**Background**

School laboratories hold burettes, test tubes and flask necks on upright stand rods. Pupils lose separate boss heads, and a clamp that loosens from the rod when the glass is released breaks glass. We need a burette clamp with its own boss head attached. We make small metal and plastic laboratory ware and expect to sell 20,000 a year.

**Goals**

- Hold any glass from 12 to 40 mm across. Burettes are about 12, 14 and 18 mm.
- Carry 5 N in the jaws, and resist a 10 N pull along a 14 mm glass tube.
- Turn the jaws through a full circle about the clamp's long axis and lock them at any angle.
- Release the glass, the angle and the rod independently, without tools.
- Hold the glass at least 100 mm from the rod, centre to centre, so that it clears the stand.

**Constraints**

- Stand rods are 12 or 12.7 mm, on some benches 16 mm. The clamp must go on from the side, because other clamps stay on the rod.
- Mass at most 140 g. Length at most 200 mm when packed.
- Fingers comfortably turn a small control with 0.1 N m and a large one with 0.8 N m. Pupils force a small control to 0.5 N m and a large one to 1 N m; neither may do lasting damage.
- Used at 5 to 60 °C and wiped with water or 70% ethanol. Alkali splashes are rinsed off at once. No autoclave or flame.
- Factory cost at most €3.50. The tooling budget allows only one mould.
- Our saw cannot hold a slice shorter than 31 mm. Assembly is by hand, with small presses.

---

**What the brief comes down to**

The worst everyday load is 5 N hanging more than 100 mm from the rod, so over 0.5 N m tries to tip the clamp. Forced controls load the metal far more. With the usual F = T / (0.2 d), 1 N m on an M6 thread gives 833 N, and 0.5 N m on an M4 thread gives 625 N.

**Getting onto the rod and staying there**

1. **An open hook with a V seat.** A closed ring is stiffer but must go over the top of the rod, past the other clamps. The hook's mouth is about 22.7 mm wide, so a 16 mm rod enters sideways. A thumb screw pushes the rod into a 100° V, which locates it on two flanks and the screw tip.

2. **The boss is 19 mm high.** A comfortable 0.8 N m on the screw gives 667 N, and the V can then resist about 667 × 9.5 mm = 6.3 N m of tipping. The load applies 5 N × 113.5 mm = 0.57 N m.

3. **The hook's back is 7.5 mm thick.** The screw pulls 13.75 mm from its middle. Bending is 833 × 13.75 / (19 × 7.5² / 6) = 64 MPa, and direct pull adds 6. The inside corners raise this; I estimate under half of yield for 6061-T6, to be tested.

4. **Extruded aluminium for the boss.** Its 16.2 cm³ weighs 44 g. The same shape die cast in zinc weighs 109 g and takes the clamp to 180 g, and it needs a casting die. One constant section needs only an extrusion die.

5. **Face the slice down.** The saw needs 31 mm. A boss left that high adds 29 g and brings the clamp to 144 g, over the limit. So 12 mm of each slice is milled away.

**Turning the glass without moving it**

6. **A threaded stud and a lock nut.** A plain rod clamped by a cross screw would also turn, but needs a third tapped hole, across the boss. The stud's M6 socket lies on the thumb screw's axis, so one jig serves both ends. The stud enters 13.5 mm into 15 mm of thread and can turn in a full turn without bottoming. The lock nut jams against the boss and holds any angle. With the nut slack, a plain stud would unscrew completely and the boss could be lost. So a 2.5 mm spring pin in the boss stands in a neck on the stud, and stops it after one turn outward.

7. **The burette lies on the stud's axis.** The stud is 7.8 mm from the jaw pivot. The centre of a 14 mm burette is 7.9 mm from it in the same direction, so the glass turns almost in place.

8. **The stud runs through to the pivot.** The fixed arm's tail is closed round it. Slits separate the tail's lips from the ears, and at the slits only half the channel is left. The 6 mm stud bridges them. At the boss, the 5 N load and a lock nut at 1 N m put about 38 + 47 = 85 MPa in the stud's thread.

**Closing on thin and thick glass**

9. **A screw closes the jaws; a spring only opens them.** A sprung peg is quicker. But 22 N of grip at 52 mm needs 1,140 N mm, or 57 N from the fingers on a 20 mm lever. A wing nut on an M4 bolt gives that grip from 0.1 N m and holds its setting.

10. **The bolt is 19 mm from the pivot, the glass about 51 mm.** Going from 12 to 40 mm takes about 15 turns. A bolt at 30 mm would need about 24.

11. **A slot lets the moving arm tilt on the bolt.** It is 18.6 mm long and 4.4 mm wide, and it narrows toward the pivot so that the washer's rim slides up its edges. Part of it shows beside the washer.

12. **Pressed channels of 1.2 mm S355 steel.** Forcing the nut to 0.5 N m puts about 625 × 9.5 / 52 = 114 N on a burette; 9.5 mm is the nut's estimated lever after friction. A flat strip 21 mm wide would see 114 × 32 / (21 × 1.2² / 6) = 720 MPa, twice its yield. The channel runs on into the jaw plate as a rib. I estimate 324 MPa at most on a burette with a dry thread. On wide glass the nut has a longer lever; the grip may reach 180 N and bring the arms close to yield.

13. **V jaws with soft covers.** The covered hollow has a 6 mm radius, so a 12 mm burette still reaches all four flanks. The flanks slope 35° and 15°, which leans the V by 10°. Each arm leans 8.8° on a 14 mm burette, so the two Vs face each other almost squarely. Both jaws have the same shape, so one mould makes both TPE covers.

**Making 20,000 a year**

- Boss: extruded, sawn, faced, drilled from behind for the pin, then drilled, countersunk and tapped from both ends. The jaw nut's warning is to be laser marked on its flat front; it isn't in the model yet.
- Arms: blanked, formed, pierced, tumbled and nickel plated. Holes are pierced after forming, so that they keep their shape and place.
- Covers: TPE moulded round a jaw-shaped blade and stripped off it. This needs an even skin and an open mouth.
- Stud, rivet and bolt: cold headed. The stud's neck is turned. Stud and bolt threads are rolled, the stud's in one pass so that it matches on both sides of the neck; the bolt is hardened to class 10.9.
- Spring: coiled from 0.6 mm stainless wire.
- Bought: M6 × 40 thumb screw, M6 and M4 wing nuts, a 2.5 × 6 spring pin, and an ISO 7089 M4 washer.

**Putting it together**

1. Close the fixed arm's tail on the stud, spot weld it, and plate the two as one.
2. Push a cover onto each jaw.
3. Lay the spring between the moving arm's ears, and nest these in the fixed arm.
4. Insert and set the rivet; the arm must swing freely.
5. Press in the jaw bolt from behind the fixed arm, then add the washer and jaw nut.
6. Run on the lock nut, wings toward the jaws.
7. Screw the stud about 13 turns into the boss, so that its neck lies under the pin hole. Press in the pin with a shouldered punch, 1.1 mm below the surface, and lock the stud.
8. Screw in the thumb screw.

**Check against the brief**

- Glass 12 to 40 mm: met; the jaws run from 9.5 to 46 mm.
- 5 N load and 10 N pull at comfortable torque: to be tested. The estimated 22 N of grip from 0.1 N m presses the four flanks with 48 N in all, so 10 N needs a friction coefficient of 0.21.
- Full circle, any angle: met. The lock's slip torque is to be tested.
- Independent release without tools: met, with three hand controls.
- Reach of 100 mm: met, 113.5 mm on a 12 mm rod with a 14 mm burette, and 112 mm or more at any setting within a turn.
- Rods of 12, 12.7 and 16 mm from the side: met.
- Mass: met, 115 g.
- Packed length: met, 180 mm with the thumb screw run in.
- Assembly by hand with small presses: met but for the spot welds; the buyer must say whether a welder is to hand.
- Forced to 1 N m, rod and angle locks: missed by estimate at the stud's neck; to be tested. The locks' own worked stresses are low. Jaws unscrewed against the pin with 1 N m put 833 N on it, or 833 / 3.04 = 274 MPa in shear; the pin, its hole and the stud's neck are to be tested at that. The pin overlaps the stud by only 0.8 mm: even spread over the pin's full width, that is 833 / (0.8 × 2.5) = 417 MPa of bearing, above soft C10C's yield, so the pin must reach further into a deeper neck, or the stud must be harder.
- Forced to 0.5 N m, jaws: missed by estimate; to be tested, on a dry and an oiled thread. The washer bears on its rim and bends the bolt. I estimate 610 MPa under its neck, or 720 if the thread is oiled. Class 8.8 promises only 640, so the bolt is class 10.9, which yields at 900 MPa or more: 900 / 720 = 1.25 times the worst estimate. At the thread's 3.14 mm core the same bending would give 720 × (3.45 / 3.14)³ = 955 MPa, so the bending there must be worked out. The arms miss: an oiled thread brings them to 324 × 720 / 610 = 382 MPa on a burette, over their 355. On 45 mm glass they just reach yield and may keep 0.07 mm of set. They need thicker sheet or a deeper rib. Nor does anything limit the force on the glass, which can break and cut a pupil. The planned warning on the boss, to turn the jaw nut with fingertips only, lowers this risk but doesn't remove it; that takes a jaw nut that slips above a set torque. Before release the grip at 0.1 N m must be tested on thin glass.
- Temperature and wiping: the metals meet it. The TPE grade isn't chosen; its creep under grip at 60 °C and its resistance to ethanol are to be tested. Alkali or bleach left on the boss attacks it.
- €3.50: not costed; prices for parts, tools and labour are needed before release. One mould: met, only the covers need one. The extruded boss, shared cover mould and catalogue hardware lower the cost; the 12 mm milled off each boss and the captive stud raise it.

Still open: the thumb screw and jaw nut can be unscrewed completely and lost, so each needs a stop at its thread's end. The glass or boss drops within a fraction of a turn of slackening, so the user must hold it first; the buyer must be asked whether that will do.

design.py (build123d, millimetres) builds the pieces and their assembly, and ends with product, the parts list, where each made piece names the folder of its shop programs. Its other words: bodies: what moves as one, the first standing still; joins: how the copies of a body hold; joints: a tree, each at 0 in the pose drawn; after: joints that move first; holds_by: the pair that keeps a setting, or hand, or load; stops: copies that meet at the end of a range; followers: pushed along until they touch; springs: their two ends; order: each copy with the way it comes from, and how far; show: about six seconds of the product at work; stands: false if it is held, hung or bolted down; mounted: what a wall, door or bench holds; set: formed after fitting; comes_out: pulls right out; carries: the load of its use; yearly: how many are made in a year; spec: the ratings, loads, sizes and flows of such a product.

FILE: design.py
"""Burette clamp with attached boss head."""
from itertools import pairwise
from math import asin, atan2, cos, degrees, hypot, pi, radians, sqrt, tan
from types import SimpleNamespace

from build123d import *


M6, M6_PITCH = 6, 1
M4, M4_PITCH = 4, 0.7
THREAD_CHAMFER = 0.6
UPWARD = (Align.CENTER, Align.CENTER, Align.MIN)

# Boss head: x runs along the screws, from the face that the lock nut bears on
BOSS_LENGTH, BOSS_HEIGHT, LEG, LEG_R = 61.5, 19, 7, 3
BLOCK_HALF, BLOCK_R = 9.3, 3.5
SHOULDER_X, SHOULDER_ANGLE, SHOULDER_R = 21, 41, 11
HOOK_Y, HOOK_R = 17.5, 12
THROAT_Y, THROAT_R, HEEL_R, EDGE_R = 10, 5, 3, 0.8
VEE_X, VEE_FLAT, VEE_ANGLE = 25, 2.5, 100  # seat for the stand rod, "rod 12": 12 to 12.7; the hook opens past 16
SOCKET_THREAD, SOCKET_DEPTH, COUNTERSINK_D = 15, 19, 7

# Thumb screw: x runs from the tip to the paddle, which lies flat
SCREW_THREAD, SCREW_SHANK = 37, 42
PADDLE_X, PADDLE_ROOT, PADDLE_NOSE, PADDLE_HALF = 47.5, 38, 65.5, 11.5  # corners of the paddle before they are rounded
PADDLE_SIDE_R, PADDLE_NOSE_R, PADDLE_RIM_R = 4, 8.8, 0.8
PADDLE_THICK, PADDLE_HEEL, PADDLE_DRAFT = 2.4, 5, 7
RIB_X, RIB_PITCH, RIB_R, RIB_HIGH, RIB_LENGTHS = 46, 2.2, 0.9, 0.4, (16, 18, 16)  # grip ribs, alike on the underside

# Arms: the origin is the pivot, the jaw lies toward -x, the channel's round back toward +y
SHEET, BOLT_X, STUD_Y = 1.2, -19, 7.8
FIXED_R, MOVING_R = M6 / 2 + SHEET, M6 / 2 - 0.2  # outside, at the ears
# A channel's sections: y of the back, outside radius
RIB = (14.2, 3.8)  # runs on into the jaw plate and stiffens its neck
FIXED_WAIST, HEAD_SEAT, TAIL = (12.8, RIB[1]), (13.2, 5), (STUD_Y + FIXED_R, FIXED_R)
NUT_SEAT, HEEL = (14.9, 4.7), (14, MOVING_R)
# rows: (x, section), blended from one to the next; edge: (x, y) along the flanges
FIXED = SimpleNamespace(ear_r=5.2, edge=[(-41, 8.8), (-35, 7.1), (-21, 4.5), (-13, 4.2)],
                        rows=[(-50, RIB), (-39.5, RIB), (-30, FIXED_WAIST), (BOLT_X - 3, HEAD_SEAT), (BOLT_X + 3, HEAD_SEAT), (-10, TAIL), (25, TAIL)])
MOVING = SimpleNamespace(ear_r=4.7, edge=[(-41, 8.8), (-35, 7.6), (-21, 5.2), (-13, 5)],
                         rows=[(-50, RIB), (-30, RIB), (BOLT_X - 6, NUT_SEAT), (BOLT_X + 5, NUT_SEAT), (-7, HEEL), (25, HEEL)])
BLEND_R, NOTCH_R, NECK_R, FLARE, FLARE_X = 3, 0.6, 1.2, 2.5, -34
ARM_BOTTOM, ARM_TOP = -10, 20  # the room that an arm is formed in
TAIL_END, TAIL_SLIT, TAIL_WRAP = 17, 1.2, 87
SLOT_END, SLOT_HALF = -27.6, 2.2
SLOT_TAPER, SLOT_TIP, SLOT_TIP_R = -14, -9, 0.6  # it runs out in a point, a ramp for the washer's rim as the jaws shut
# Both jaws are alike: a V whose covered hollow is no wider than a 12 burette, so that the glass lies on all four flanks
JAW_APEX, JAW_R, ROOT_SLOPE, TIP_SLOPE, FLANK = (-51, 17), 8, 35, 15, 17  # middle of the sheet
TIP_X, ROOT_X, JAW_WIDTH, JAW_CORNER_R = -61.5, -40, 21, 2

# Jaw cover: a soft sleeve of 70 Shore A, stretched over the jaw plate
SKIN, SKIN_RIM, SKIN_R, SKIN_BLEND_R = 1.4, 1.6, 1.6, 2
MOUTH, MOUTH_SLANT = (-40, 10), 18
STRETCH = 0.04  # the pocket is so much under the steel on every side

# Semi-tubular pivot rivet: the setting tool bottoms in its hollow, so the ears stay free
RIVET_D, RIVET_HEAD_D, RIVET_HEAD_H, RIVET_RIM, PIVOT_HOLE_D = 4, 6.4, 1.1, 0.4, 4.2
RIVET_BORE, RIVET_SET_D, RIVET_SET_H, RIVET_LEAD = 2.8, 6, 0.7, 0.3

# Opening spring, guided by the rivet between the ears
WIRE, COIL_R, COIL_PITCH, COILS, LEG_X, PRELOAD = 0.6, 2.55, 0.65, 3, -7, 48

# Jaw bolt: z runs from under the head, the shank points to -z
BOLT_LENGTH, BOLT_THREAD, BOLT_SHANK_D = 41.5, 25, 3.45
BOLT_HEAD_D, BOLT_HEAD_H, BOLT_RIM = 9, 2.4, 0.8
BOLT_SQUARE, BOLT_NECK_H, BOLT_CORNER_R = 4.2, 2.5, 0.4  # the square neck keeps it from turning
BOLT_HOLE = (5.2, 4.1)  # tight on two flats, and long, so that the bolt can lean with the moving arm

STUD_LENGTH, STUD_PLAIN = 44, TAIL_END  # the plain end reaches past the tail's slits to the pivot
STUD_NECK_D, STUD_NECK = 4, 4.8  # room for the pin, and for a turn either way

# Stud pin: a slotted spring pin, pressed through the boss's back into the stud's neck
PIN_D, PIN_LENGTH, PIN_WALL, PIN_SLOT, PIN_HOLE_D = 2.56, 6, 0.5, 0.4, 2.5
PIN_X, PIN_TIP = 9.2, 2.2  # along the boss, and from the stud's axis

# Cold-forged wing nuts with square wings: thread, hub across and high, spread, height, wing thickness
LOCK_NUT = (M6, 11.5, 5.5, 26, 14, 4)
JAW_NUT = (M4, 9.5, 4.5, 22, 10.5, 3.4)
WASHER_BORE, WASHER_D, WASHER_H = 4.3, 9, 0.8  # ISO 7089 M4, under the jaw nut

AXIS_Z, PIVOT_X, SCREW_TIP_X, WASHER_Y = 15.7, -30.5, 27, -12.6
SWIVEL, CLOSING, PADDLE_TURN, LOCK_NUT_TURN, JAW_NUT_TURN = 11, 7.5, 14, 10, 10

JAW_SHUT, JAW_OPEN = 15.3, 27.4  # degrees: the jaws take 10 to 45 across
JAW_NUT_IN, JAW_NUT_OUT = 3.3, 16
SCREW_IN, SCREW_OUT = 1, 35
LOCK_NUT_OUT = 8


def rounded_polygon(corners):
    """A face from (x, y, corner radius)."""
    with BuildSketch(mode=Mode.PRIVATE) as outline:
        Polygon(*[(x, y) for x, y, _ in corners], align=None)
        for x, y, r in corners:
            if r:
                fillet(outline.vertices().sort_by_distance((x, y, 0))[0], r)
    return outline.sketch


def boss_section():
    flank = tan(radians(90 - VEE_ANGLE / 2))
    throat_x = BOSS_LENGTH - LEG
    return [
        (0, -BLOCK_HALF, BLOCK_R), (VEE_X + (BLOCK_HALF - VEE_FLAT / 2) * flank, -BLOCK_HALF, EDGE_R),
        (VEE_X, -VEE_FLAT / 2, EDGE_R), (VEE_X, VEE_FLAT / 2, EDGE_R), (VEE_X + (THROAT_Y - VEE_FLAT / 2) * flank, THROAT_Y, HEEL_R),
        (throat_x, THROAT_Y, THROAT_R), (throat_x, -BLOCK_HALF, LEG_R), (BOSS_LENGTH, -BLOCK_HALF, LEG_R), (BOSS_LENGTH, HOOK_Y, HOOK_R),
        (SHOULDER_X + (HOOK_Y - BLOCK_HALF) / tan(radians(SHOULDER_ANGLE)), HOOK_Y, SHOULDER_R),
        (SHOULDER_X, BLOCK_HALF, EDGE_R), (0, BLOCK_HALF, BLOCK_R)]


def make_boss_head():
    core, lead = (M6 - M6_PITCH) / 2, (COUNTERSINK_D - M6) / 2
    with BuildPart() as boss:
        extrude(rounded_polygon(boss_section()), BOSS_HEIGHT / 2, both=True)
        with BuildSketch():  # the stud's tapped socket, and the thumb screw's thread
            Polygon((0, 0), (SOCKET_DEPTH + core / tan(radians(59)), 0), (SOCKET_DEPTH, core), (SOCKET_THREAD, core),
                    (SOCKET_THREAD, M6 / 2), (lead, M6 / 2), (0, COUNTERSINK_D / 2), align=None)
            Polygon((BOSS_LENGTH - LEG, 0), (BOSS_LENGTH, 0), (BOSS_LENGTH, COUNTERSINK_D / 2), (BOSS_LENGTH - lead, M6 / 2), (BOSS_LENGTH - LEG, M6 / 2), align=None)
        revolve(axis=Axis.X, mode=Mode.SUBTRACT)
        with BuildSketch(Plane.XZ), Locations((PIN_X, 0)):  # the stud pin's hole
            Circle(PIN_HOLE_D / 2)
        extrude(amount=-HOOK_Y, mode=Mode.SUBTRACT)
    return boss.part


def paddle():
    with BuildPart() as blade:
        outline = rounded_polygon([(PADDLE_ROOT, 0, M6 / 2), (PADDLE_X, -PADDLE_HALF, PADDLE_SIDE_R),
                                   (PADDLE_NOSE, 0, PADDLE_NOSE_R), (PADDLE_X, PADDLE_HALF, PADDLE_SIDE_R)])
        extrude(outline, PADDLE_HEEL / 2, taper=PADDLE_DRAFT)
        with BuildSketch(Plane.XZ):  # it thickens toward the shank
            add(rounded_polygon([(PADDLE_ROOT, 0, 0), (PADDLE_NOSE, 0, 0), (PADDLE_NOSE, PADDLE_THICK / 2, 0),
                                 (RIB_X - RIB_PITCH, PADDLE_THICK / 2, BLEND_R), (PADDLE_ROOT, PADDLE_HEEL / 2, 0)]))
        extrude(amount=PADDLE_HALF, both=True, mode=Mode.INTERSECT)
        fillet([e for e in blade.edges() if e.bounding_box().min.Z > PADDLE_RIM_R and e.bounding_box().size.X > 0.01], PADDLE_RIM_R)
        for k, length in enumerate(RIB_LENGTHS):
            rib_axis = Axis((RIB_X + k * RIB_PITCH, 0, PADDLE_THICK / 2 + RIB_HIGH - RIB_R), (0, 1, 0))
            with BuildSketch(Plane(rib_axis.position)):
                SlotOverall(length, 2 * RIB_R, rotation=90)
                split(bisect_by=Plane.YZ)
            revolve(axis=rib_axis)
        split(bisect_by=Plane.XY)
        mirror(about=Plane.XY)
    return blade.part


def make_thumb_screw():
    r = M6 / 2
    with BuildPart() as screw:
        revolve(rounded_polygon([(0, 0, 0), (SCREW_SHANK + 2, 0, 0), (SCREW_SHANK - 1, r, 2), (THREAD_CHAMFER, r, 0), (0, r - THREAD_CHAMFER, 0)]), Axis.X)
        add(paddle())
    return screw.part


def u_section(x, back, r):
    with BuildSketch(Plane.YZ.offset(x), mode=Mode.PRIVATE) as section:
        with BuildLine():
            Polyline((back - r, r), (ARM_BOTTOM, r), (ARM_BOTTOM, -r), (back - r, -r))
            ThreePointArc((back - r, -r), (back, 0), (back - r, r))
        make_face()
    return section.sketch


def channel(rows, inset):
    """The room under a channel's outer face, or under a face that lies inset from it."""
    blend = [(k / 8, (1 - cos(pi * k / 8)) / 2) for k in range(9)]
    with BuildPart() as room:
        for (x0, first), (x1, last) in pairwise(rows):
            sections = [u_section(x0 + (x1 - x0) * along, *(a + (b - a) * share - inset for a, b in zip(first, last))) for along, share in blend]
            if first == last:
                extrude(sections[0], x1 - x0, dir=(1, 0, 0))
            else:
                loft(sections)
    return room.part


def jaw_room(above):
    """The room under a face that lies so far above the middle of the jaw's sheet."""
    apex = (JAW_APEX[0], JAW_APEX[1] + above)
    centre = Vector(JAW_APEX) - Vector(0, JAW_R)
    ends = []
    for slope, way in ((TIP_SLOPE, -1), (ROOT_SLOPE, 1)):
        tangent = centre + Vector(0, JAW_R + above).rotate(Axis.Z, -way * slope)
        ends.append((tangent, tangent + Vector(way * FLANK, 0).rotate(Axis.Z, -way * slope)))
    (front, tip), (rear, root) = ends
    with BuildPart() as room:
        with BuildSketch():
            with BuildLine():
                ThreePointArc(front, apex, rear)
                Polyline(rear, root, (root.X, ARM_BOTTOM), (tip.X, ARM_BOTTOM), tip, front)
            make_face()
        extrude(amount=JAW_WIDTH, both=True)
    return room.part


def arm_form(rows, inset, neck_r):
    """Channel and jaw in one, inset from the arm's outer face and blended at the neck."""
    with BuildPart() as form:
        add(channel(rows, inset))
        add(jaw_room(SHEET / 2 - inset))
        fillet([e for e in form.edges(Select.NEW) if e.bounding_box().max.Y > STUD_Y / 2 and e.bounding_box().size.X > 0.01], neck_r)
    return form.part


def pressing(arm, tail=()):
    """An arm as formed and trimmed, without its holes."""
    neck, ear_r = RIB[1] + 0.2, arm.ear_r
    with BuildPart() as shell:
        add(arm_form(arm.rows, 0, NECK_R))
        add(arm_form(arm.rows, SHEET, NECK_R + SHEET), mode=Mode.SUBTRACT)
        with BuildSketch():  # flanges and ears
            add(rounded_polygon([(TIP_X - 1, ARM_TOP, 0), (TIP_X - 1, arm.edge[0][1], 0), (*arm.edge[0], 0), *[(*p, BLEND_R) for p in arm.edge[1:]],
                                 (-ear_r, arm.edge[-1][1], NOTCH_R), (-ear_r, 0, 0), (ear_r, 0, 0), *(tail or [(ear_r, ARM_TOP, 0)])]))
            Circle(ear_r)
        extrude(amount=JAW_WIDTH, both=True, mode=Mode.INTERSECT)
        with BuildSketch(Plane.XZ):  # jaw plate, and its flare into the neck
            half = [(TIP_X, JAW_WIDTH / 2, JAW_CORNER_R), (ROOT_X, JAW_WIDTH / 2, NOTCH_R), (ROOT_X, neck + FLARE, JAW_CORNER_R),
                    (FLARE_X, neck, 0), (FLARE_X + 5, neck, 0), (FLARE_X + 6, 2 * neck, 0), (TAIL_END + 1, 2 * neck, 0)]
            add(rounded_polygon([(x, -z, r) for x, z, r in half] + half[::-1]))
        extrude(amount=ARM_TOP, both=True, mode=Mode.INTERSECT)
    return shell.part


def make_fixed_arm(closed=True):
    """The tail leaves the press open, and is closed round the stud."""
    tail_x, slit_y, slit_r = FIXED.ear_r + TAIL_SLIT, STUD_Y + NOTCH_R, TAIL_SLIT / 2 - 0.1
    lip_y = STUD_Y if closed else STUD_Y - radians(TAIL_WRAP) * (M6 + SHEET) / 2
    with BuildPart() as fixed:
        add(pressing(FIXED, [(FIXED.ear_r, slit_y, slit_r), (tail_x, slit_y, slit_r), (tail_x, lip_y, 0), (TAIL_END, lip_y, 0), (TAIL_END, ARM_TOP, 0)]))
        Cylinder(PIVOT_HOLE_D / 2, 4 * FIXED_R, mode=Mode.SUBTRACT)
        with BuildSketch(Plane.XZ), Locations((BOLT_X, 0)):
            RectangleRounded(*BOLT_HOLE, NOTCH_R)
        extrude(amount=-ARM_TOP, mode=Mode.SUBTRACT)
        if closed:
            lips = fixed.faces().filter_by(Plane.XZ).filter_by_position(Axis.Y, lip_y - 0.01, lip_y + 0.01).sort_by(Axis.Z)
            for lip, side in zip(lips, (-1, 1)):
                revolve(lip, Axis((0, STUD_Y, 0), (side, 0, 0)), TAIL_WRAP)
    return fixed.part


def slot_corners():
    half = [(SLOT_END, SLOT_HALF, SLOT_HALF - 0.1), (SLOT_TAPER, SLOT_HALF, BLEND_R), (SLOT_TIP, SLOT_TIP_R, SLOT_TIP_R)]
    return [(x, -z, r) for x, z, r in half] + half[::-1]


def make_moving_arm():
    with BuildPart() as moving:
        add(pressing(MOVING))
        Cylinder(PIVOT_HOLE_D / 2, 4 * MOVING_R, mode=Mode.SUBTRACT)
        with BuildSketch(Plane.XZ):  # the arm tilts on the bolt
            add(rounded_polygon(slot_corners()))
        extrude(amount=-ARM_TOP, mode=Mode.SUBTRACT)
    return moving.part


def mouth_plane():
    return Plane(MOUTH, z_dir=Vector(1, 0).rotate(Axis.Z, -MOUTH_SLANT))


def cover_pocket():
    """The room in a cover for the jaw plate and the rib, drawn on past the mouth."""
    with BuildPart() as pocket:
        add(arm_form(MOVING.rows[:2], STRETCH, NECK_R))
        add(jaw_room(STRETCH - SHEET / 2), mode=Mode.SUBTRACT)
        with BuildSketch(Plane.XZ), Locations((TIP_X, 0)):
            RectangleRounded(FLARE_X - TIP_X, JAW_WIDTH - 2 * STRETCH, JAW_CORNER_R, align=(Align.MIN, Align.CENTER))
        extrude(amount=-ARM_TOP, mode=Mode.INTERSECT)
    return pocket.part


def make_jaw_cover():
    with BuildPart() as cover:
        add(arm_form(MOVING.rows[:2], -SKIN, SKIN_BLEND_R))
        add(jaw_room(-SHEET / 2 - SKIN), mode=Mode.SUBTRACT)
        with BuildSketch(Plane.XZ), Locations((TIP_X - SKIN_RIM, 0)):
            RectangleRounded(-TIP_X, JAW_WIDTH + 2 * SKIN_RIM, JAW_CORNER_R + SKIN, align=(Align.MIN, Align.CENTER))
        extrude(amount=-2 * ARM_TOP, mode=Mode.INTERSECT)
        split(bisect_by=mouth_plane(), keep=Keep.BOTTOM)
        rims = [f for f in cover.faces() if abs(f.normal_at().Y) < 0.001]
        fillet([e for f in rims for e in f.edges() if abs(e.tangent_at(0.5).Y) < 0.9], SKIN_R)
        add(cover_pocket(), mode=Mode.SUBTRACT)
    return cover.part


def turned(profile):
    """A round piece about z, from (radius, z, corner radius)."""
    with BuildPart() as piece:
        with BuildSketch(Plane.XZ):
            add(rounded_polygon(profile))
        revolve(axis=Axis.Z)
    return piece.part


def dome(d, high, rim):
    """A round head that stands on z = 0."""
    with BuildPart() as head:
        with BuildSketch(Plane.XZ):
            with BuildLine():
                Polyline((0, high), (0, 0), (d / 2, 0), (d / 2, rim))
                TangentArc((0, high), (d / 2, rim), tangent=(1, 0))
            make_face()
        revolve(axis=Axis.Z)
    return head.part


def make_rivet(set_head=True):
    """z = 0 is the middle of the joint."""
    r, bore, end = RIVET_D / 2, RIVET_BORE / 2, -FIXED_R - RIVET_SET_H
    tail = [(bore, end, RIVET_RIM), (RIVET_SET_D / 2, end, RIVET_RIM), (RIVET_SET_D / 2, -FIXED_R, 0), (r, -FIXED_R, 0)]
    if not set_head:
        end = -FIXED_R - RIVET_SET_H * ((RIVET_SET_D / 2) ** 2 - bore ** 2) / (r ** 2 - bore ** 2)
        tail = [(bore, end, 0), (r - RIVET_LEAD, end, 0), (r, end + RIVET_LEAD, 0)]
    shank = turned([(0, FIXED_R, 0), (0, SHEET - FIXED_R, 0), (bore, RIVET_LEAD - FIXED_R, 0), *tail, (r, FIXED_R, 0)])
    head = dome(RIVET_HEAD_D, RIVET_HEAD_H, RIVET_RIM)
    with BuildPart() as rivet:
        add([shank, Pos(Z=FIXED_R) * head])
    return rivet.part


def make_jaw_bolt():
    tip, start, r = -BOLT_LENGTH, BOLT_THREAD - BOLT_LENGTH, BOLT_SHANK_D / 2
    head = dome(BOLT_HEAD_D, BOLT_HEAD_H, BOLT_RIM)
    shank = turned([(0, 0, 0), (0, tip, 0), (M4 / 2 - 0.4, tip, 0), (M4 / 2, tip + 0.4, 0), (M4 / 2, start, 0), (r, start, 0), (r, 0, 0)])
    with BuildPart() as bolt:
        add([head, shank])
        with BuildSketch():
            RectangleRounded(BOLT_SQUARE, BOLT_SQUARE, BOLT_CORNER_R)
        extrude(amount=-BOLT_NECK_H)
    return bolt.part


def make_stud():
    """z runs from the plain end."""
    catch = PIN_X - PIVOT_X + PIN_D / 2 + M6_PITCH  # meets the pin after one turn outward
    with BuildPart() as stud:
        Cylinder(M6 / 2, STUD_LENGTH, align=UPWARD)
        chamfer(stud.edges().filter_by(GeomType.CIRCLE), THREAD_CHAMFER)
        with BuildSketch(Plane.XY.offset(catch)):
            Circle(M6)
            Circle(STUD_NECK_D / 2, mode=Mode.SUBTRACT)
        extrude(amount=-STUD_NECK, mode=Mode.SUBTRACT)
    return stud.part


def make_stud_pin():
    """z runs from the end in the stud's neck."""
    with BuildPart() as pin:
        Cylinder(PIN_D / 2, PIN_LENGTH, align=UPWARD)
        Cylinder(PIN_D / 2 - PIN_WALL, PIN_LENGTH, align=UPWARD, mode=Mode.SUBTRACT)
        Box(PIN_SLOT, PIN_D, PIN_LENGTH, align=(Align.CENTER, Align.MIN, Align.MIN), mode=Mode.SUBTRACT)
    return pin.part


def make_wing_nut(d, hub, hub_high, spread, high, thick):
    with BuildPart() as nut:
        with BuildSketch(Plane.XZ):
            add(rounded_polygon([(d / 2, 1, 0), (hub / 2 - 0.6, 1, 0), (0.37 * spread, 0.42 * high, spread / 2), (spread / 2 + 0.3, high - 0.7 * thick, 1.1),
                                 (spread / 2 - thick, high + 0.3, 1.1), (d / 2 + 1, hub_high - 0.5, 0), (d / 2, hub_high - 0.5, 0)]))
            mirror(about=Plane.YZ)
        extrude(amount=thick / 2, both=True)
        fillet(nut.faces().filter_by(Axis.Y).edges(), 0.9)
        add(turned([(0, 0, 0), (hub / 2, 0, 0.4), (hub / 2 - 1.2, hub_high, 1), (0, hub_high, 0)]))
        Cylinder(d / 2, high, align=UPWARD, mode=Mode.SUBTRACT)
    return nut.part


def make_washer():
    with BuildPart() as washer:
        Cylinder(WASHER_D / 2, WASHER_H, align=UPWARD)
        Hole(WASHER_BORE / 2)
    return washer.part


def spring_leg(back, r):
    """A leg's slope and length, from the coil to where its tip lies in the channel's round back."""
    tip_y = back - r + sqrt((r - SHEET - WIRE / 2) ** 2 - SPRING_Z ** 2)
    reach = hypot(LEG_X, tip_y)
    return degrees(atan2(tip_y, -LEG_X) - asin(COIL_R / reach)), sqrt(reach ** 2 - COIL_R ** 2)


SPRING_Z = (COILS + 1 / 3) * COIL_PITCH / 2
FIXED_SLOPE, FIXED_LEG = spring_leg(*TAIL)
MOVING_SLOPE, MOVING_LEG = spring_leg(*HEEL)
WRAP = 360 * COILS + 180 - FIXED_SLOPE - MOVING_SLOPE + CLOSING


def spring_path():
    coil = Pos(Z=-SPRING_Z) * Rot(Z=MOVING_SLOPE - CLOSING - 90) * Helix(COIL_PITCH, COIL_PITCH * WRAP / 360, COIL_R)
    ways = [Vector((coil % t).X, (coil % t).Y).normalized() for t in (0, 1)]
    return [Line(coil @ 0 - ways[0] * MOVING_LEG, coil @ 0), coil, Line(coil @ 1, coil @ 1 + ways[1] * FIXED_LEG)]


def make_spring():
    path = Wire([part.edge() for part in spring_path()])
    with BuildPart() as spring:
        with BuildSketch(Plane(path @ 0, z_dir=path % 0)):
            Circle(WIRE / 2)
        sweep(path=path)
    return spring.part


boss_place = Pos(Z=AXIS_Z)
fixed_place = boss_place * Rot(X=SWIVEL) * Pos(PIVOT_X, -STUD_Y)
moving_place = fixed_place * Rot(Z=-CLOSING) * Rot(X=180)
screw_place = boss_place * Pos(X=SCREW_TIP_X) * Rot(X=PADDLE_TURN)
lock_place = boss_place * Rot(X=LOCK_NUT_TURN) * Rot(Y=-90) * Rot(Z=90)
stud_place = fixed_place * Pos(TAIL_END - STUD_PLAIN, STUD_Y) * Rot(Y=90)
pin_place = boss_place * Pos(PIN_X, PIN_TIP) * Rot(X=-90)
bolt_place = fixed_place * Pos(BOLT_X, HEAD_SEAT[0]) * Rot(X=-90)
washer_place = fixed_place * Pos(BOLT_X, WASHER_Y) * Rot(Y=JAW_NUT_TURN) * Rot(X=90)
nut_place = washer_place * Pos(Z=WASHER_H)

if __name__ == "__main__":
    cover = make_jaw_cover()
    assembly = Compound(children=[
        boss_place * make_boss_head(),  # Boss head-1
        screw_place * make_thumb_screw(),  # Thumb screw-1
        stud_place * make_stud(),  # Stud-1
        pin_place * make_stud_pin(),  # Stud pin-1
        lock_place * make_wing_nut(*LOCK_NUT),  # Lock nut-1
        fixed_place * make_fixed_arm(),  # Fixed arm-1
        fixed_place * cover,  # Jaw cover-1
        moving_place * make_moving_arm(),  # Moving arm-1
        moving_place * cover,  # Jaw cover-2
        fixed_place * make_rivet(),  # Pivot rivet-1
        fixed_place * make_spring(),  # Opening spring-1
        bolt_place * make_jaw_bolt(),  # Jaw bolt-1
        washer_place * make_washer(),  # Washer-1
        nut_place * make_wing_nut(*JAW_NUT),  # Jaw nut-1
    ])


def point(place, *xyz):
    return [round(v, 3) for v in (place * Pos(*xyz)).position]


def way(place, *xyz):
    return [round(v, 5) for v in (place * Pos(*xyz)).position - place.position]


def thread(male, d, pitch, start, end):
    return [{"male": male, "d": d, "pitch": pitch, "from": start, "to": end}]


def turns(travel, pitch):
    return round(360 * travel / pitch)


UP, BEHIND, FRONT = way(fixed_place, 0, 0, 1), way(fixed_place, 0, 1, 0), way(fixed_place, 0, -1, 0)
SPRING_LEGS = spring_path()[::2]

PADDLE = {"grip": "Thumb screw-1", "at": point(screw_place, PADDLE_X, PADDLE_HALF / 2, PADDLE_THICK / 2), "hold": "Boss head-1", "source": "worked"}
LOCK_WING = {"grip": "Lock nut-1", "at": point(lock_place, 10, LOCK_NUT[5] / 2, 10), "hold": "Fixed arm-1", "source": "worked"}
JAW_WING = {"grip": "Jaw nut-1", "at": point(nut_place, 9, JAW_NUT[5] / 2, 8.5), "hold": "Fixed arm-1", "source": "worked"}
SCREW_IN_BOSS, NUT_ON_BOSS, NUT_ON_ARM = ["Thumb screw-1", "Boss head-1"], ["Lock nut-1", "Boss head-1"], ["Washer-1", "Moving arm-1"]
BOSS_OPEN, ON_ROD = -turns(18, M6_PITCH), -turns(10.8, M6_PITCH)
JAWS_WIDE, ON_GLASS, UPRIGHT = -7.25 * 360, turns(2.2, M4_PITCH), -SWIVEL
GRIPPED = ON_GLASS + 35  # 22 N on the glass: the covers give 0.15 and the arms 0.15
ON_BURETTE = ["Opening spring-1", NUT_ON_ARM, "burette between the soft covers"]
BURETTE = {"mate": "burette", "at": point(fixed_place, JAW_APEX[0], 0, 2 * JAW_WIDTH), "hold": "stand", "by": ["weight"], "curve": [[0, 1.5], [30, 1.5]], "source": "worked"}

product = {
    "name": "Burette clamp with boss head",
    "yearly": 20000,
    "pieces": {
        "Boss head": {"folder": "boss_head", "material": "aluminium 6061-T6", "finish": "aluminium",
                      "threads": thread(False, M6, M6_PITCH, [0, 0, 0], [SOCKET_THREAD, 0, 0]) + thread(False, M6, M6_PITCH, [BOSS_LENGTH, 0, 0], [BOSS_LENGTH - LEG, 0, 0])},
        "Thumb screw": {"bought": "thumb screw M6 x 40, ribbed spade head, rolled thread 6g", "material": "steel", "finish": "nickel",
                        "threads": thread(True, M6, M6_PITCH, [0, 0, 0], [SCREW_THREAD, 0, 0])},
        "Stud": {"folder": "stud", "material": "cold-heading steel C10C", "finish": "nickel", "threads": thread(True, M6, M6_PITCH, [0, 0, STUD_PLAIN], [0, 0, STUD_LENGTH])},
        "Stud pin": {"bought": "spring pin 2.5 x 6, slotted, heavy duty", "material": "stainless spring steel 301", "finish": "stainless steel"},
        "Lock nut": {"bought": "wing nut M6, cold forged, American form", "material": "steel", "finish": "nickel", "threads": thread(False, M6, M6_PITCH, [0, 0, 0], [0, 0, LOCK_NUT[2]])},
        "Fixed arm": {"folder": "fixed_arm", "material": "structural steel S355", "finish": "nickel", "set": True},
        "Moving arm": {"folder": "moving_arm", "material": "structural steel S355", "finish": "nickel"},
        "Jaw cover": {"folder": "jaw_cover", "material": "TPE", "finish": "black plastic"},
        "Pivot rivet": {"folder": "pivot_rivet", "material": "cold-heading steel C10C", "finish": "nickel", "set": True},
        "Opening spring": {"folder": "opening_spring", "material": "stainless spring steel 301", "finish": "stainless steel"},
        "Jaw bolt": {"folder": "jaw_bolt", "material": "bolt steel 23MnB4", "finish": "nickel",  # class 10.9
                     "threads": thread(True, M4, M4_PITCH, [0, 0, -BOLT_LENGTH], [0, 0, BOLT_THREAD - BOLT_LENGTH])},
        "Washer": {"bought": "ISO7089 M4", "finish": "nickel"},
        "Jaw nut": {"bought": "wing nut M4, cold forged, American form", "material": "steel", "finish": "nickel", "threads": thread(False, M4, M4_PITCH, [0, 0, 0], [0, 0, JAW_NUT[2]])},
    },
    "bodies": {
        "boss": ["Boss head-1", "Stud pin-1"],
        "thumb screw": ["Thumb screw-1"],
        "fixed arm": ["Fixed arm-1", "Jaw cover-1", "Stud-1", "Pivot rivet-1", "Jaw bolt-1", "Opening spring-1"],
        "lock nut": ["Lock nut-1"],
        "moving arm": ["Moving arm-1", "Jaw cover-2"],
        "jaw nut": ["Jaw nut-1", "Washer-1"],
    },
    "joins": [["Fixed arm-1", "Stud-1", "weld"], ["Fixed arm-1", "Stud-1", "crimp"],  # the tail is closed on the stud; then a spot weld on each side of the slits
              ["Pivot rivet-1", "Fixed arm-1", "stake"], ["Jaw bolt-1", "Fixed arm-1", "press"], ["Stud pin-1", "Boss head-1", "press"],
              ["Jaw cover-1", "Fixed arm-1", "press"], ["Jaw cover-2", "Moving arm-1", "press"]],
    "joints": [
        {"name": "thumb screw", "type": "screw", "on": "boss", "moves": "thumb screw", "at": point(boss_place, BOSS_LENGTH - LEG / 2, 0, 0), "axis": [-1, 0, 0],
         "pitch": M6_PITCH, "range": [-turns(SCREW_OUT, M6_PITCH), turns(SCREW_IN, M6_PITCH)], "comes_out": True},
        {"name": "swivel", "type": "screw", "on": "boss", "moves": "fixed arm", "at": point(boss_place, SOCKET_THREAD / 3, 0, 0), "axis": [1, 0, 0],
         "pitch": M6_PITCH, "range": [-360, 360], "after": {"lock nut": -360}, "holds_by": ["Lock nut-1", "Boss head-1"]},
        {"name": "lock nut", "type": "screw", "on": "fixed arm", "moves": "lock nut", "at": point(lock_place, 0, 0, LOCK_NUT[2] / 2), "axis": [1, 0, 0],
         "pitch": M6_PITCH, "range": [-turns(LOCK_NUT_OUT, M6_PITCH), SWIVEL]},
        {"name": "jaw nut", "type": "screw", "on": "fixed arm", "moves": "jaw nut", "at": point(nut_place, 0, 0, JAW_NUT[2] / 2), "axis": BEHIND,
         "pitch": M4_PITCH, "range": [-turns(JAW_NUT_OUT, M4_PITCH), turns(JAW_NUT_IN, M4_PITCH)], "comes_out": True},
        {"name": "jaw", "type": "hinge", "on": "fixed arm", "moves": "moving arm", "at": point(fixed_place, 0, 0, 0), "axis": UP, "range": [-JAW_SHUT, JAW_OPEN]},
    ],
    "stops": [{"joint": "lock nut", "at": -turns(LOCK_NUT_OUT, M6_PITCH), "between": ["Lock nut-1", "Fixed arm-1"]},
              {"joint": "swivel", "at": 360, "between": ["Lock nut-1", "Boss head-1"]},
              {"joint": "swivel", "at": -360, "between": ["Stud-1", "Stud pin-1"]},
              {"joint": "lock nut", "at": SWIVEL, "between": ["Lock nut-1", "Boss head-1"]},
              {"joint": "thumb screw", "at": turns(SCREW_IN, M6_PITCH), "between": ["Thumb screw-1", "Boss head-1"]},
              {"joint": "jaw", "at": -JAW_SHUT, "between": ["Jaw cover-2", "Jaw cover-1"]},
              {"joint": "jaw", "at": JAW_OPEN, "between": ["Moving arm-1", "Jaw bolt-1"]}],
    "followers": [{"joint": "jaw", "between": ["Moving arm-1", "Washer-1"], "toward": 1}],
    "springs": [{"copy": "Opening spring-1", "from": ["fixed arm", point(fixed_place, *SPRING_LEGS[1] @ 1)], "to": ["moving arm", point(fixed_place, *SPRING_LEGS[0] @ 0)]}],
    "order": [
        {"group": "moving arm", "steps": [{"put": ["Moving arm-1"]}, {"put": ["Jaw cover-2"], "from": [-1, 0, 0], "travel": 30},
                                          {"put": ["Opening spring-1"], "from": BEHIND, "travel": 25}]},
        {"group": "jaws", "steps": [
            {"put": ["Fixed arm-1"]}, {"put": ["Stud-1"], "from": [1, 0, 0], "travel": 25}, {"put": ["Jaw cover-1"], "from": [-1, 0, 0], "travel": 30},
            {"put": ["@moving arm"], "from": FRONT, "travel": 30}, {"put": ["Pivot rivet-1"], "from": UP, "travel": 15},
            {"put": ["Jaw bolt-1"], "from": BEHIND, "travel": 50}, {"put": ["Washer-1"], "from": FRONT, "travel": 25},
            {"put": ["Jaw nut-1"], "from": FRONT, "travel": 25}, {"put": ["Lock nut-1"], "from": [1, 0, 0], "travel": 30}]},
        {"put": ["Boss head-1"]},
        {"put": ["@jaws"], "from": [-1, 0, 0], "travel": 20},
        {"put": ["Stud pin-1"], "from": [0, 1, 0], "travel": 10},
        {"put": ["Thumb screw-1"], "from": [1, 0, 0], "travel": 35},
    ],
    "show": [{"move": {"thumb screw": -2520, "jaw nut": -3240}, "seconds": 1.5}, {"move": {"thumb screw": 0, "jaw nut": ON_GLASS}, "seconds": 1.5},
             {"move": {"lock nut": -360}, "seconds": 0.6}, {"move": {"swivel": 90}, "seconds": 0.9}, {"move": {"swivel": 0}, "seconds": 0.9},
             {"move": {"lock nut": 0, "jaw nut": 0}, "seconds": 0.8}],
    "stands": False,
    "mounted": ["Boss head-1"],
    "carries": [{"on": ["Jaw cover-1", "Jaw cover-2"], "newtons": 5}],  # a full 100 ml burette weighs 2.5 N
    "spec": {
        "size": [180, None, None], "grams": 115, "mates": [["Boss head-1", "rod 12"]],  # the V seat takes the stand rod
        "wetted": [], "meets": ["water", "ethanol"], "range_c": [5, 60],
        "loads": [{"joint": "thumb screw", "newton_metres": 1}, {"joint": "lock nut", "newton_metres": 1}, {"joint": "jaw nut", "newton_metres": 0.5}],
        "work": [{"drive": "jaw nut", "by": "finger", "out": "jaw", "travel": 42, "newtons": 1500}],
        "acts": [
            {"act": "open boss", "joint": "thumb screw", "from": 0, "to": BOSS_OPEN, **PADDLE, "by": [SCREW_IN_BOSS], "curve": [[0, 0.5], [BOSS_OPEN, 0.5]]},
            {"act": "hook boss on stand rod", "mate": "rod 12", "grip": "Boss head-1", "at": point(boss_place, VEE_X / 2, 0, BOSS_HEIGHT / 2), "hold": "stand",
             "by": ["weight"], "curve": [[0, 1.1], [20, 1.1]], "source": "worked"},
            {"act": "tighten thumb screw on rod", "joint": "thumb screw", "from": BOSS_OPEN, "to": ON_ROD + 60, **PADDLE, "by": [SCREW_IN_BOSS, "stand rod in the V seat"],
             "curve": [[BOSS_OPEN, 0.5], [ON_ROD, 0.5], [ON_ROD + 60, 800]]},
            {"act": "slacken lock nut", "joint": "lock nut", "from": 0, "to": -360, **LOCK_WING, "by": [NUT_ON_BOSS], "curve": [[0, 600], [-15, 5], [-360, 5]]},
            {"act": "swivel jaws upright", "joint": "swivel", "from": 0, "to": UPRIGHT, "grip": "Fixed arm-1", "at": point(fixed_place, 2 * BOLT_X / 3, STUD_Y, FIXED_R), "hold": "Boss head-1",
             "by": [["Stud-1", "Boss head-1"]], "curve": [[0, 10], [UPRIGHT, 10]], "source": "worked"},
            {"act": "tighten lock nut", "joint": "lock nut", "from": -360, "to": -UPRIGHT, **LOCK_WING, "by": [NUT_ON_BOSS],  # it follows the stud, which has backed out
             "curve": [[-360, 5], [-UPRIGHT - 15, 5], [-UPRIGHT, 800]]},
            {"act": "open jaws", "joint": "jaw nut", "from": 0, "to": JAWS_WIDE, **JAW_WING, "by": ["Opening spring-1", NUT_ON_ARM], "curve": [[0, 0.8], [JAWS_WIDE, 0.6]]},
            {"act": "put burette between jaws", **BURETTE},
            {"act": "close jaws on burette", "joint": "jaw nut", "from": JAWS_WIDE, "to": GRIPPED, **JAW_WING, "by": ON_BURETTE,
             "curve": [[JAWS_WIDE, 0.8], [ON_GLASS, 1.2], [GRIPPED, 100]]},
            {"act": "release burette", "joint": "jaw nut", "from": GRIPPED, "to": JAWS_WIDE, **JAW_WING, "by": ON_BURETTE,
             "curve": [[GRIPPED, 70], [ON_GLASS, 1], [JAWS_WIDE, 0.6]]},
            {"act": "take burette out", **BURETTE},
        ],
    },
}
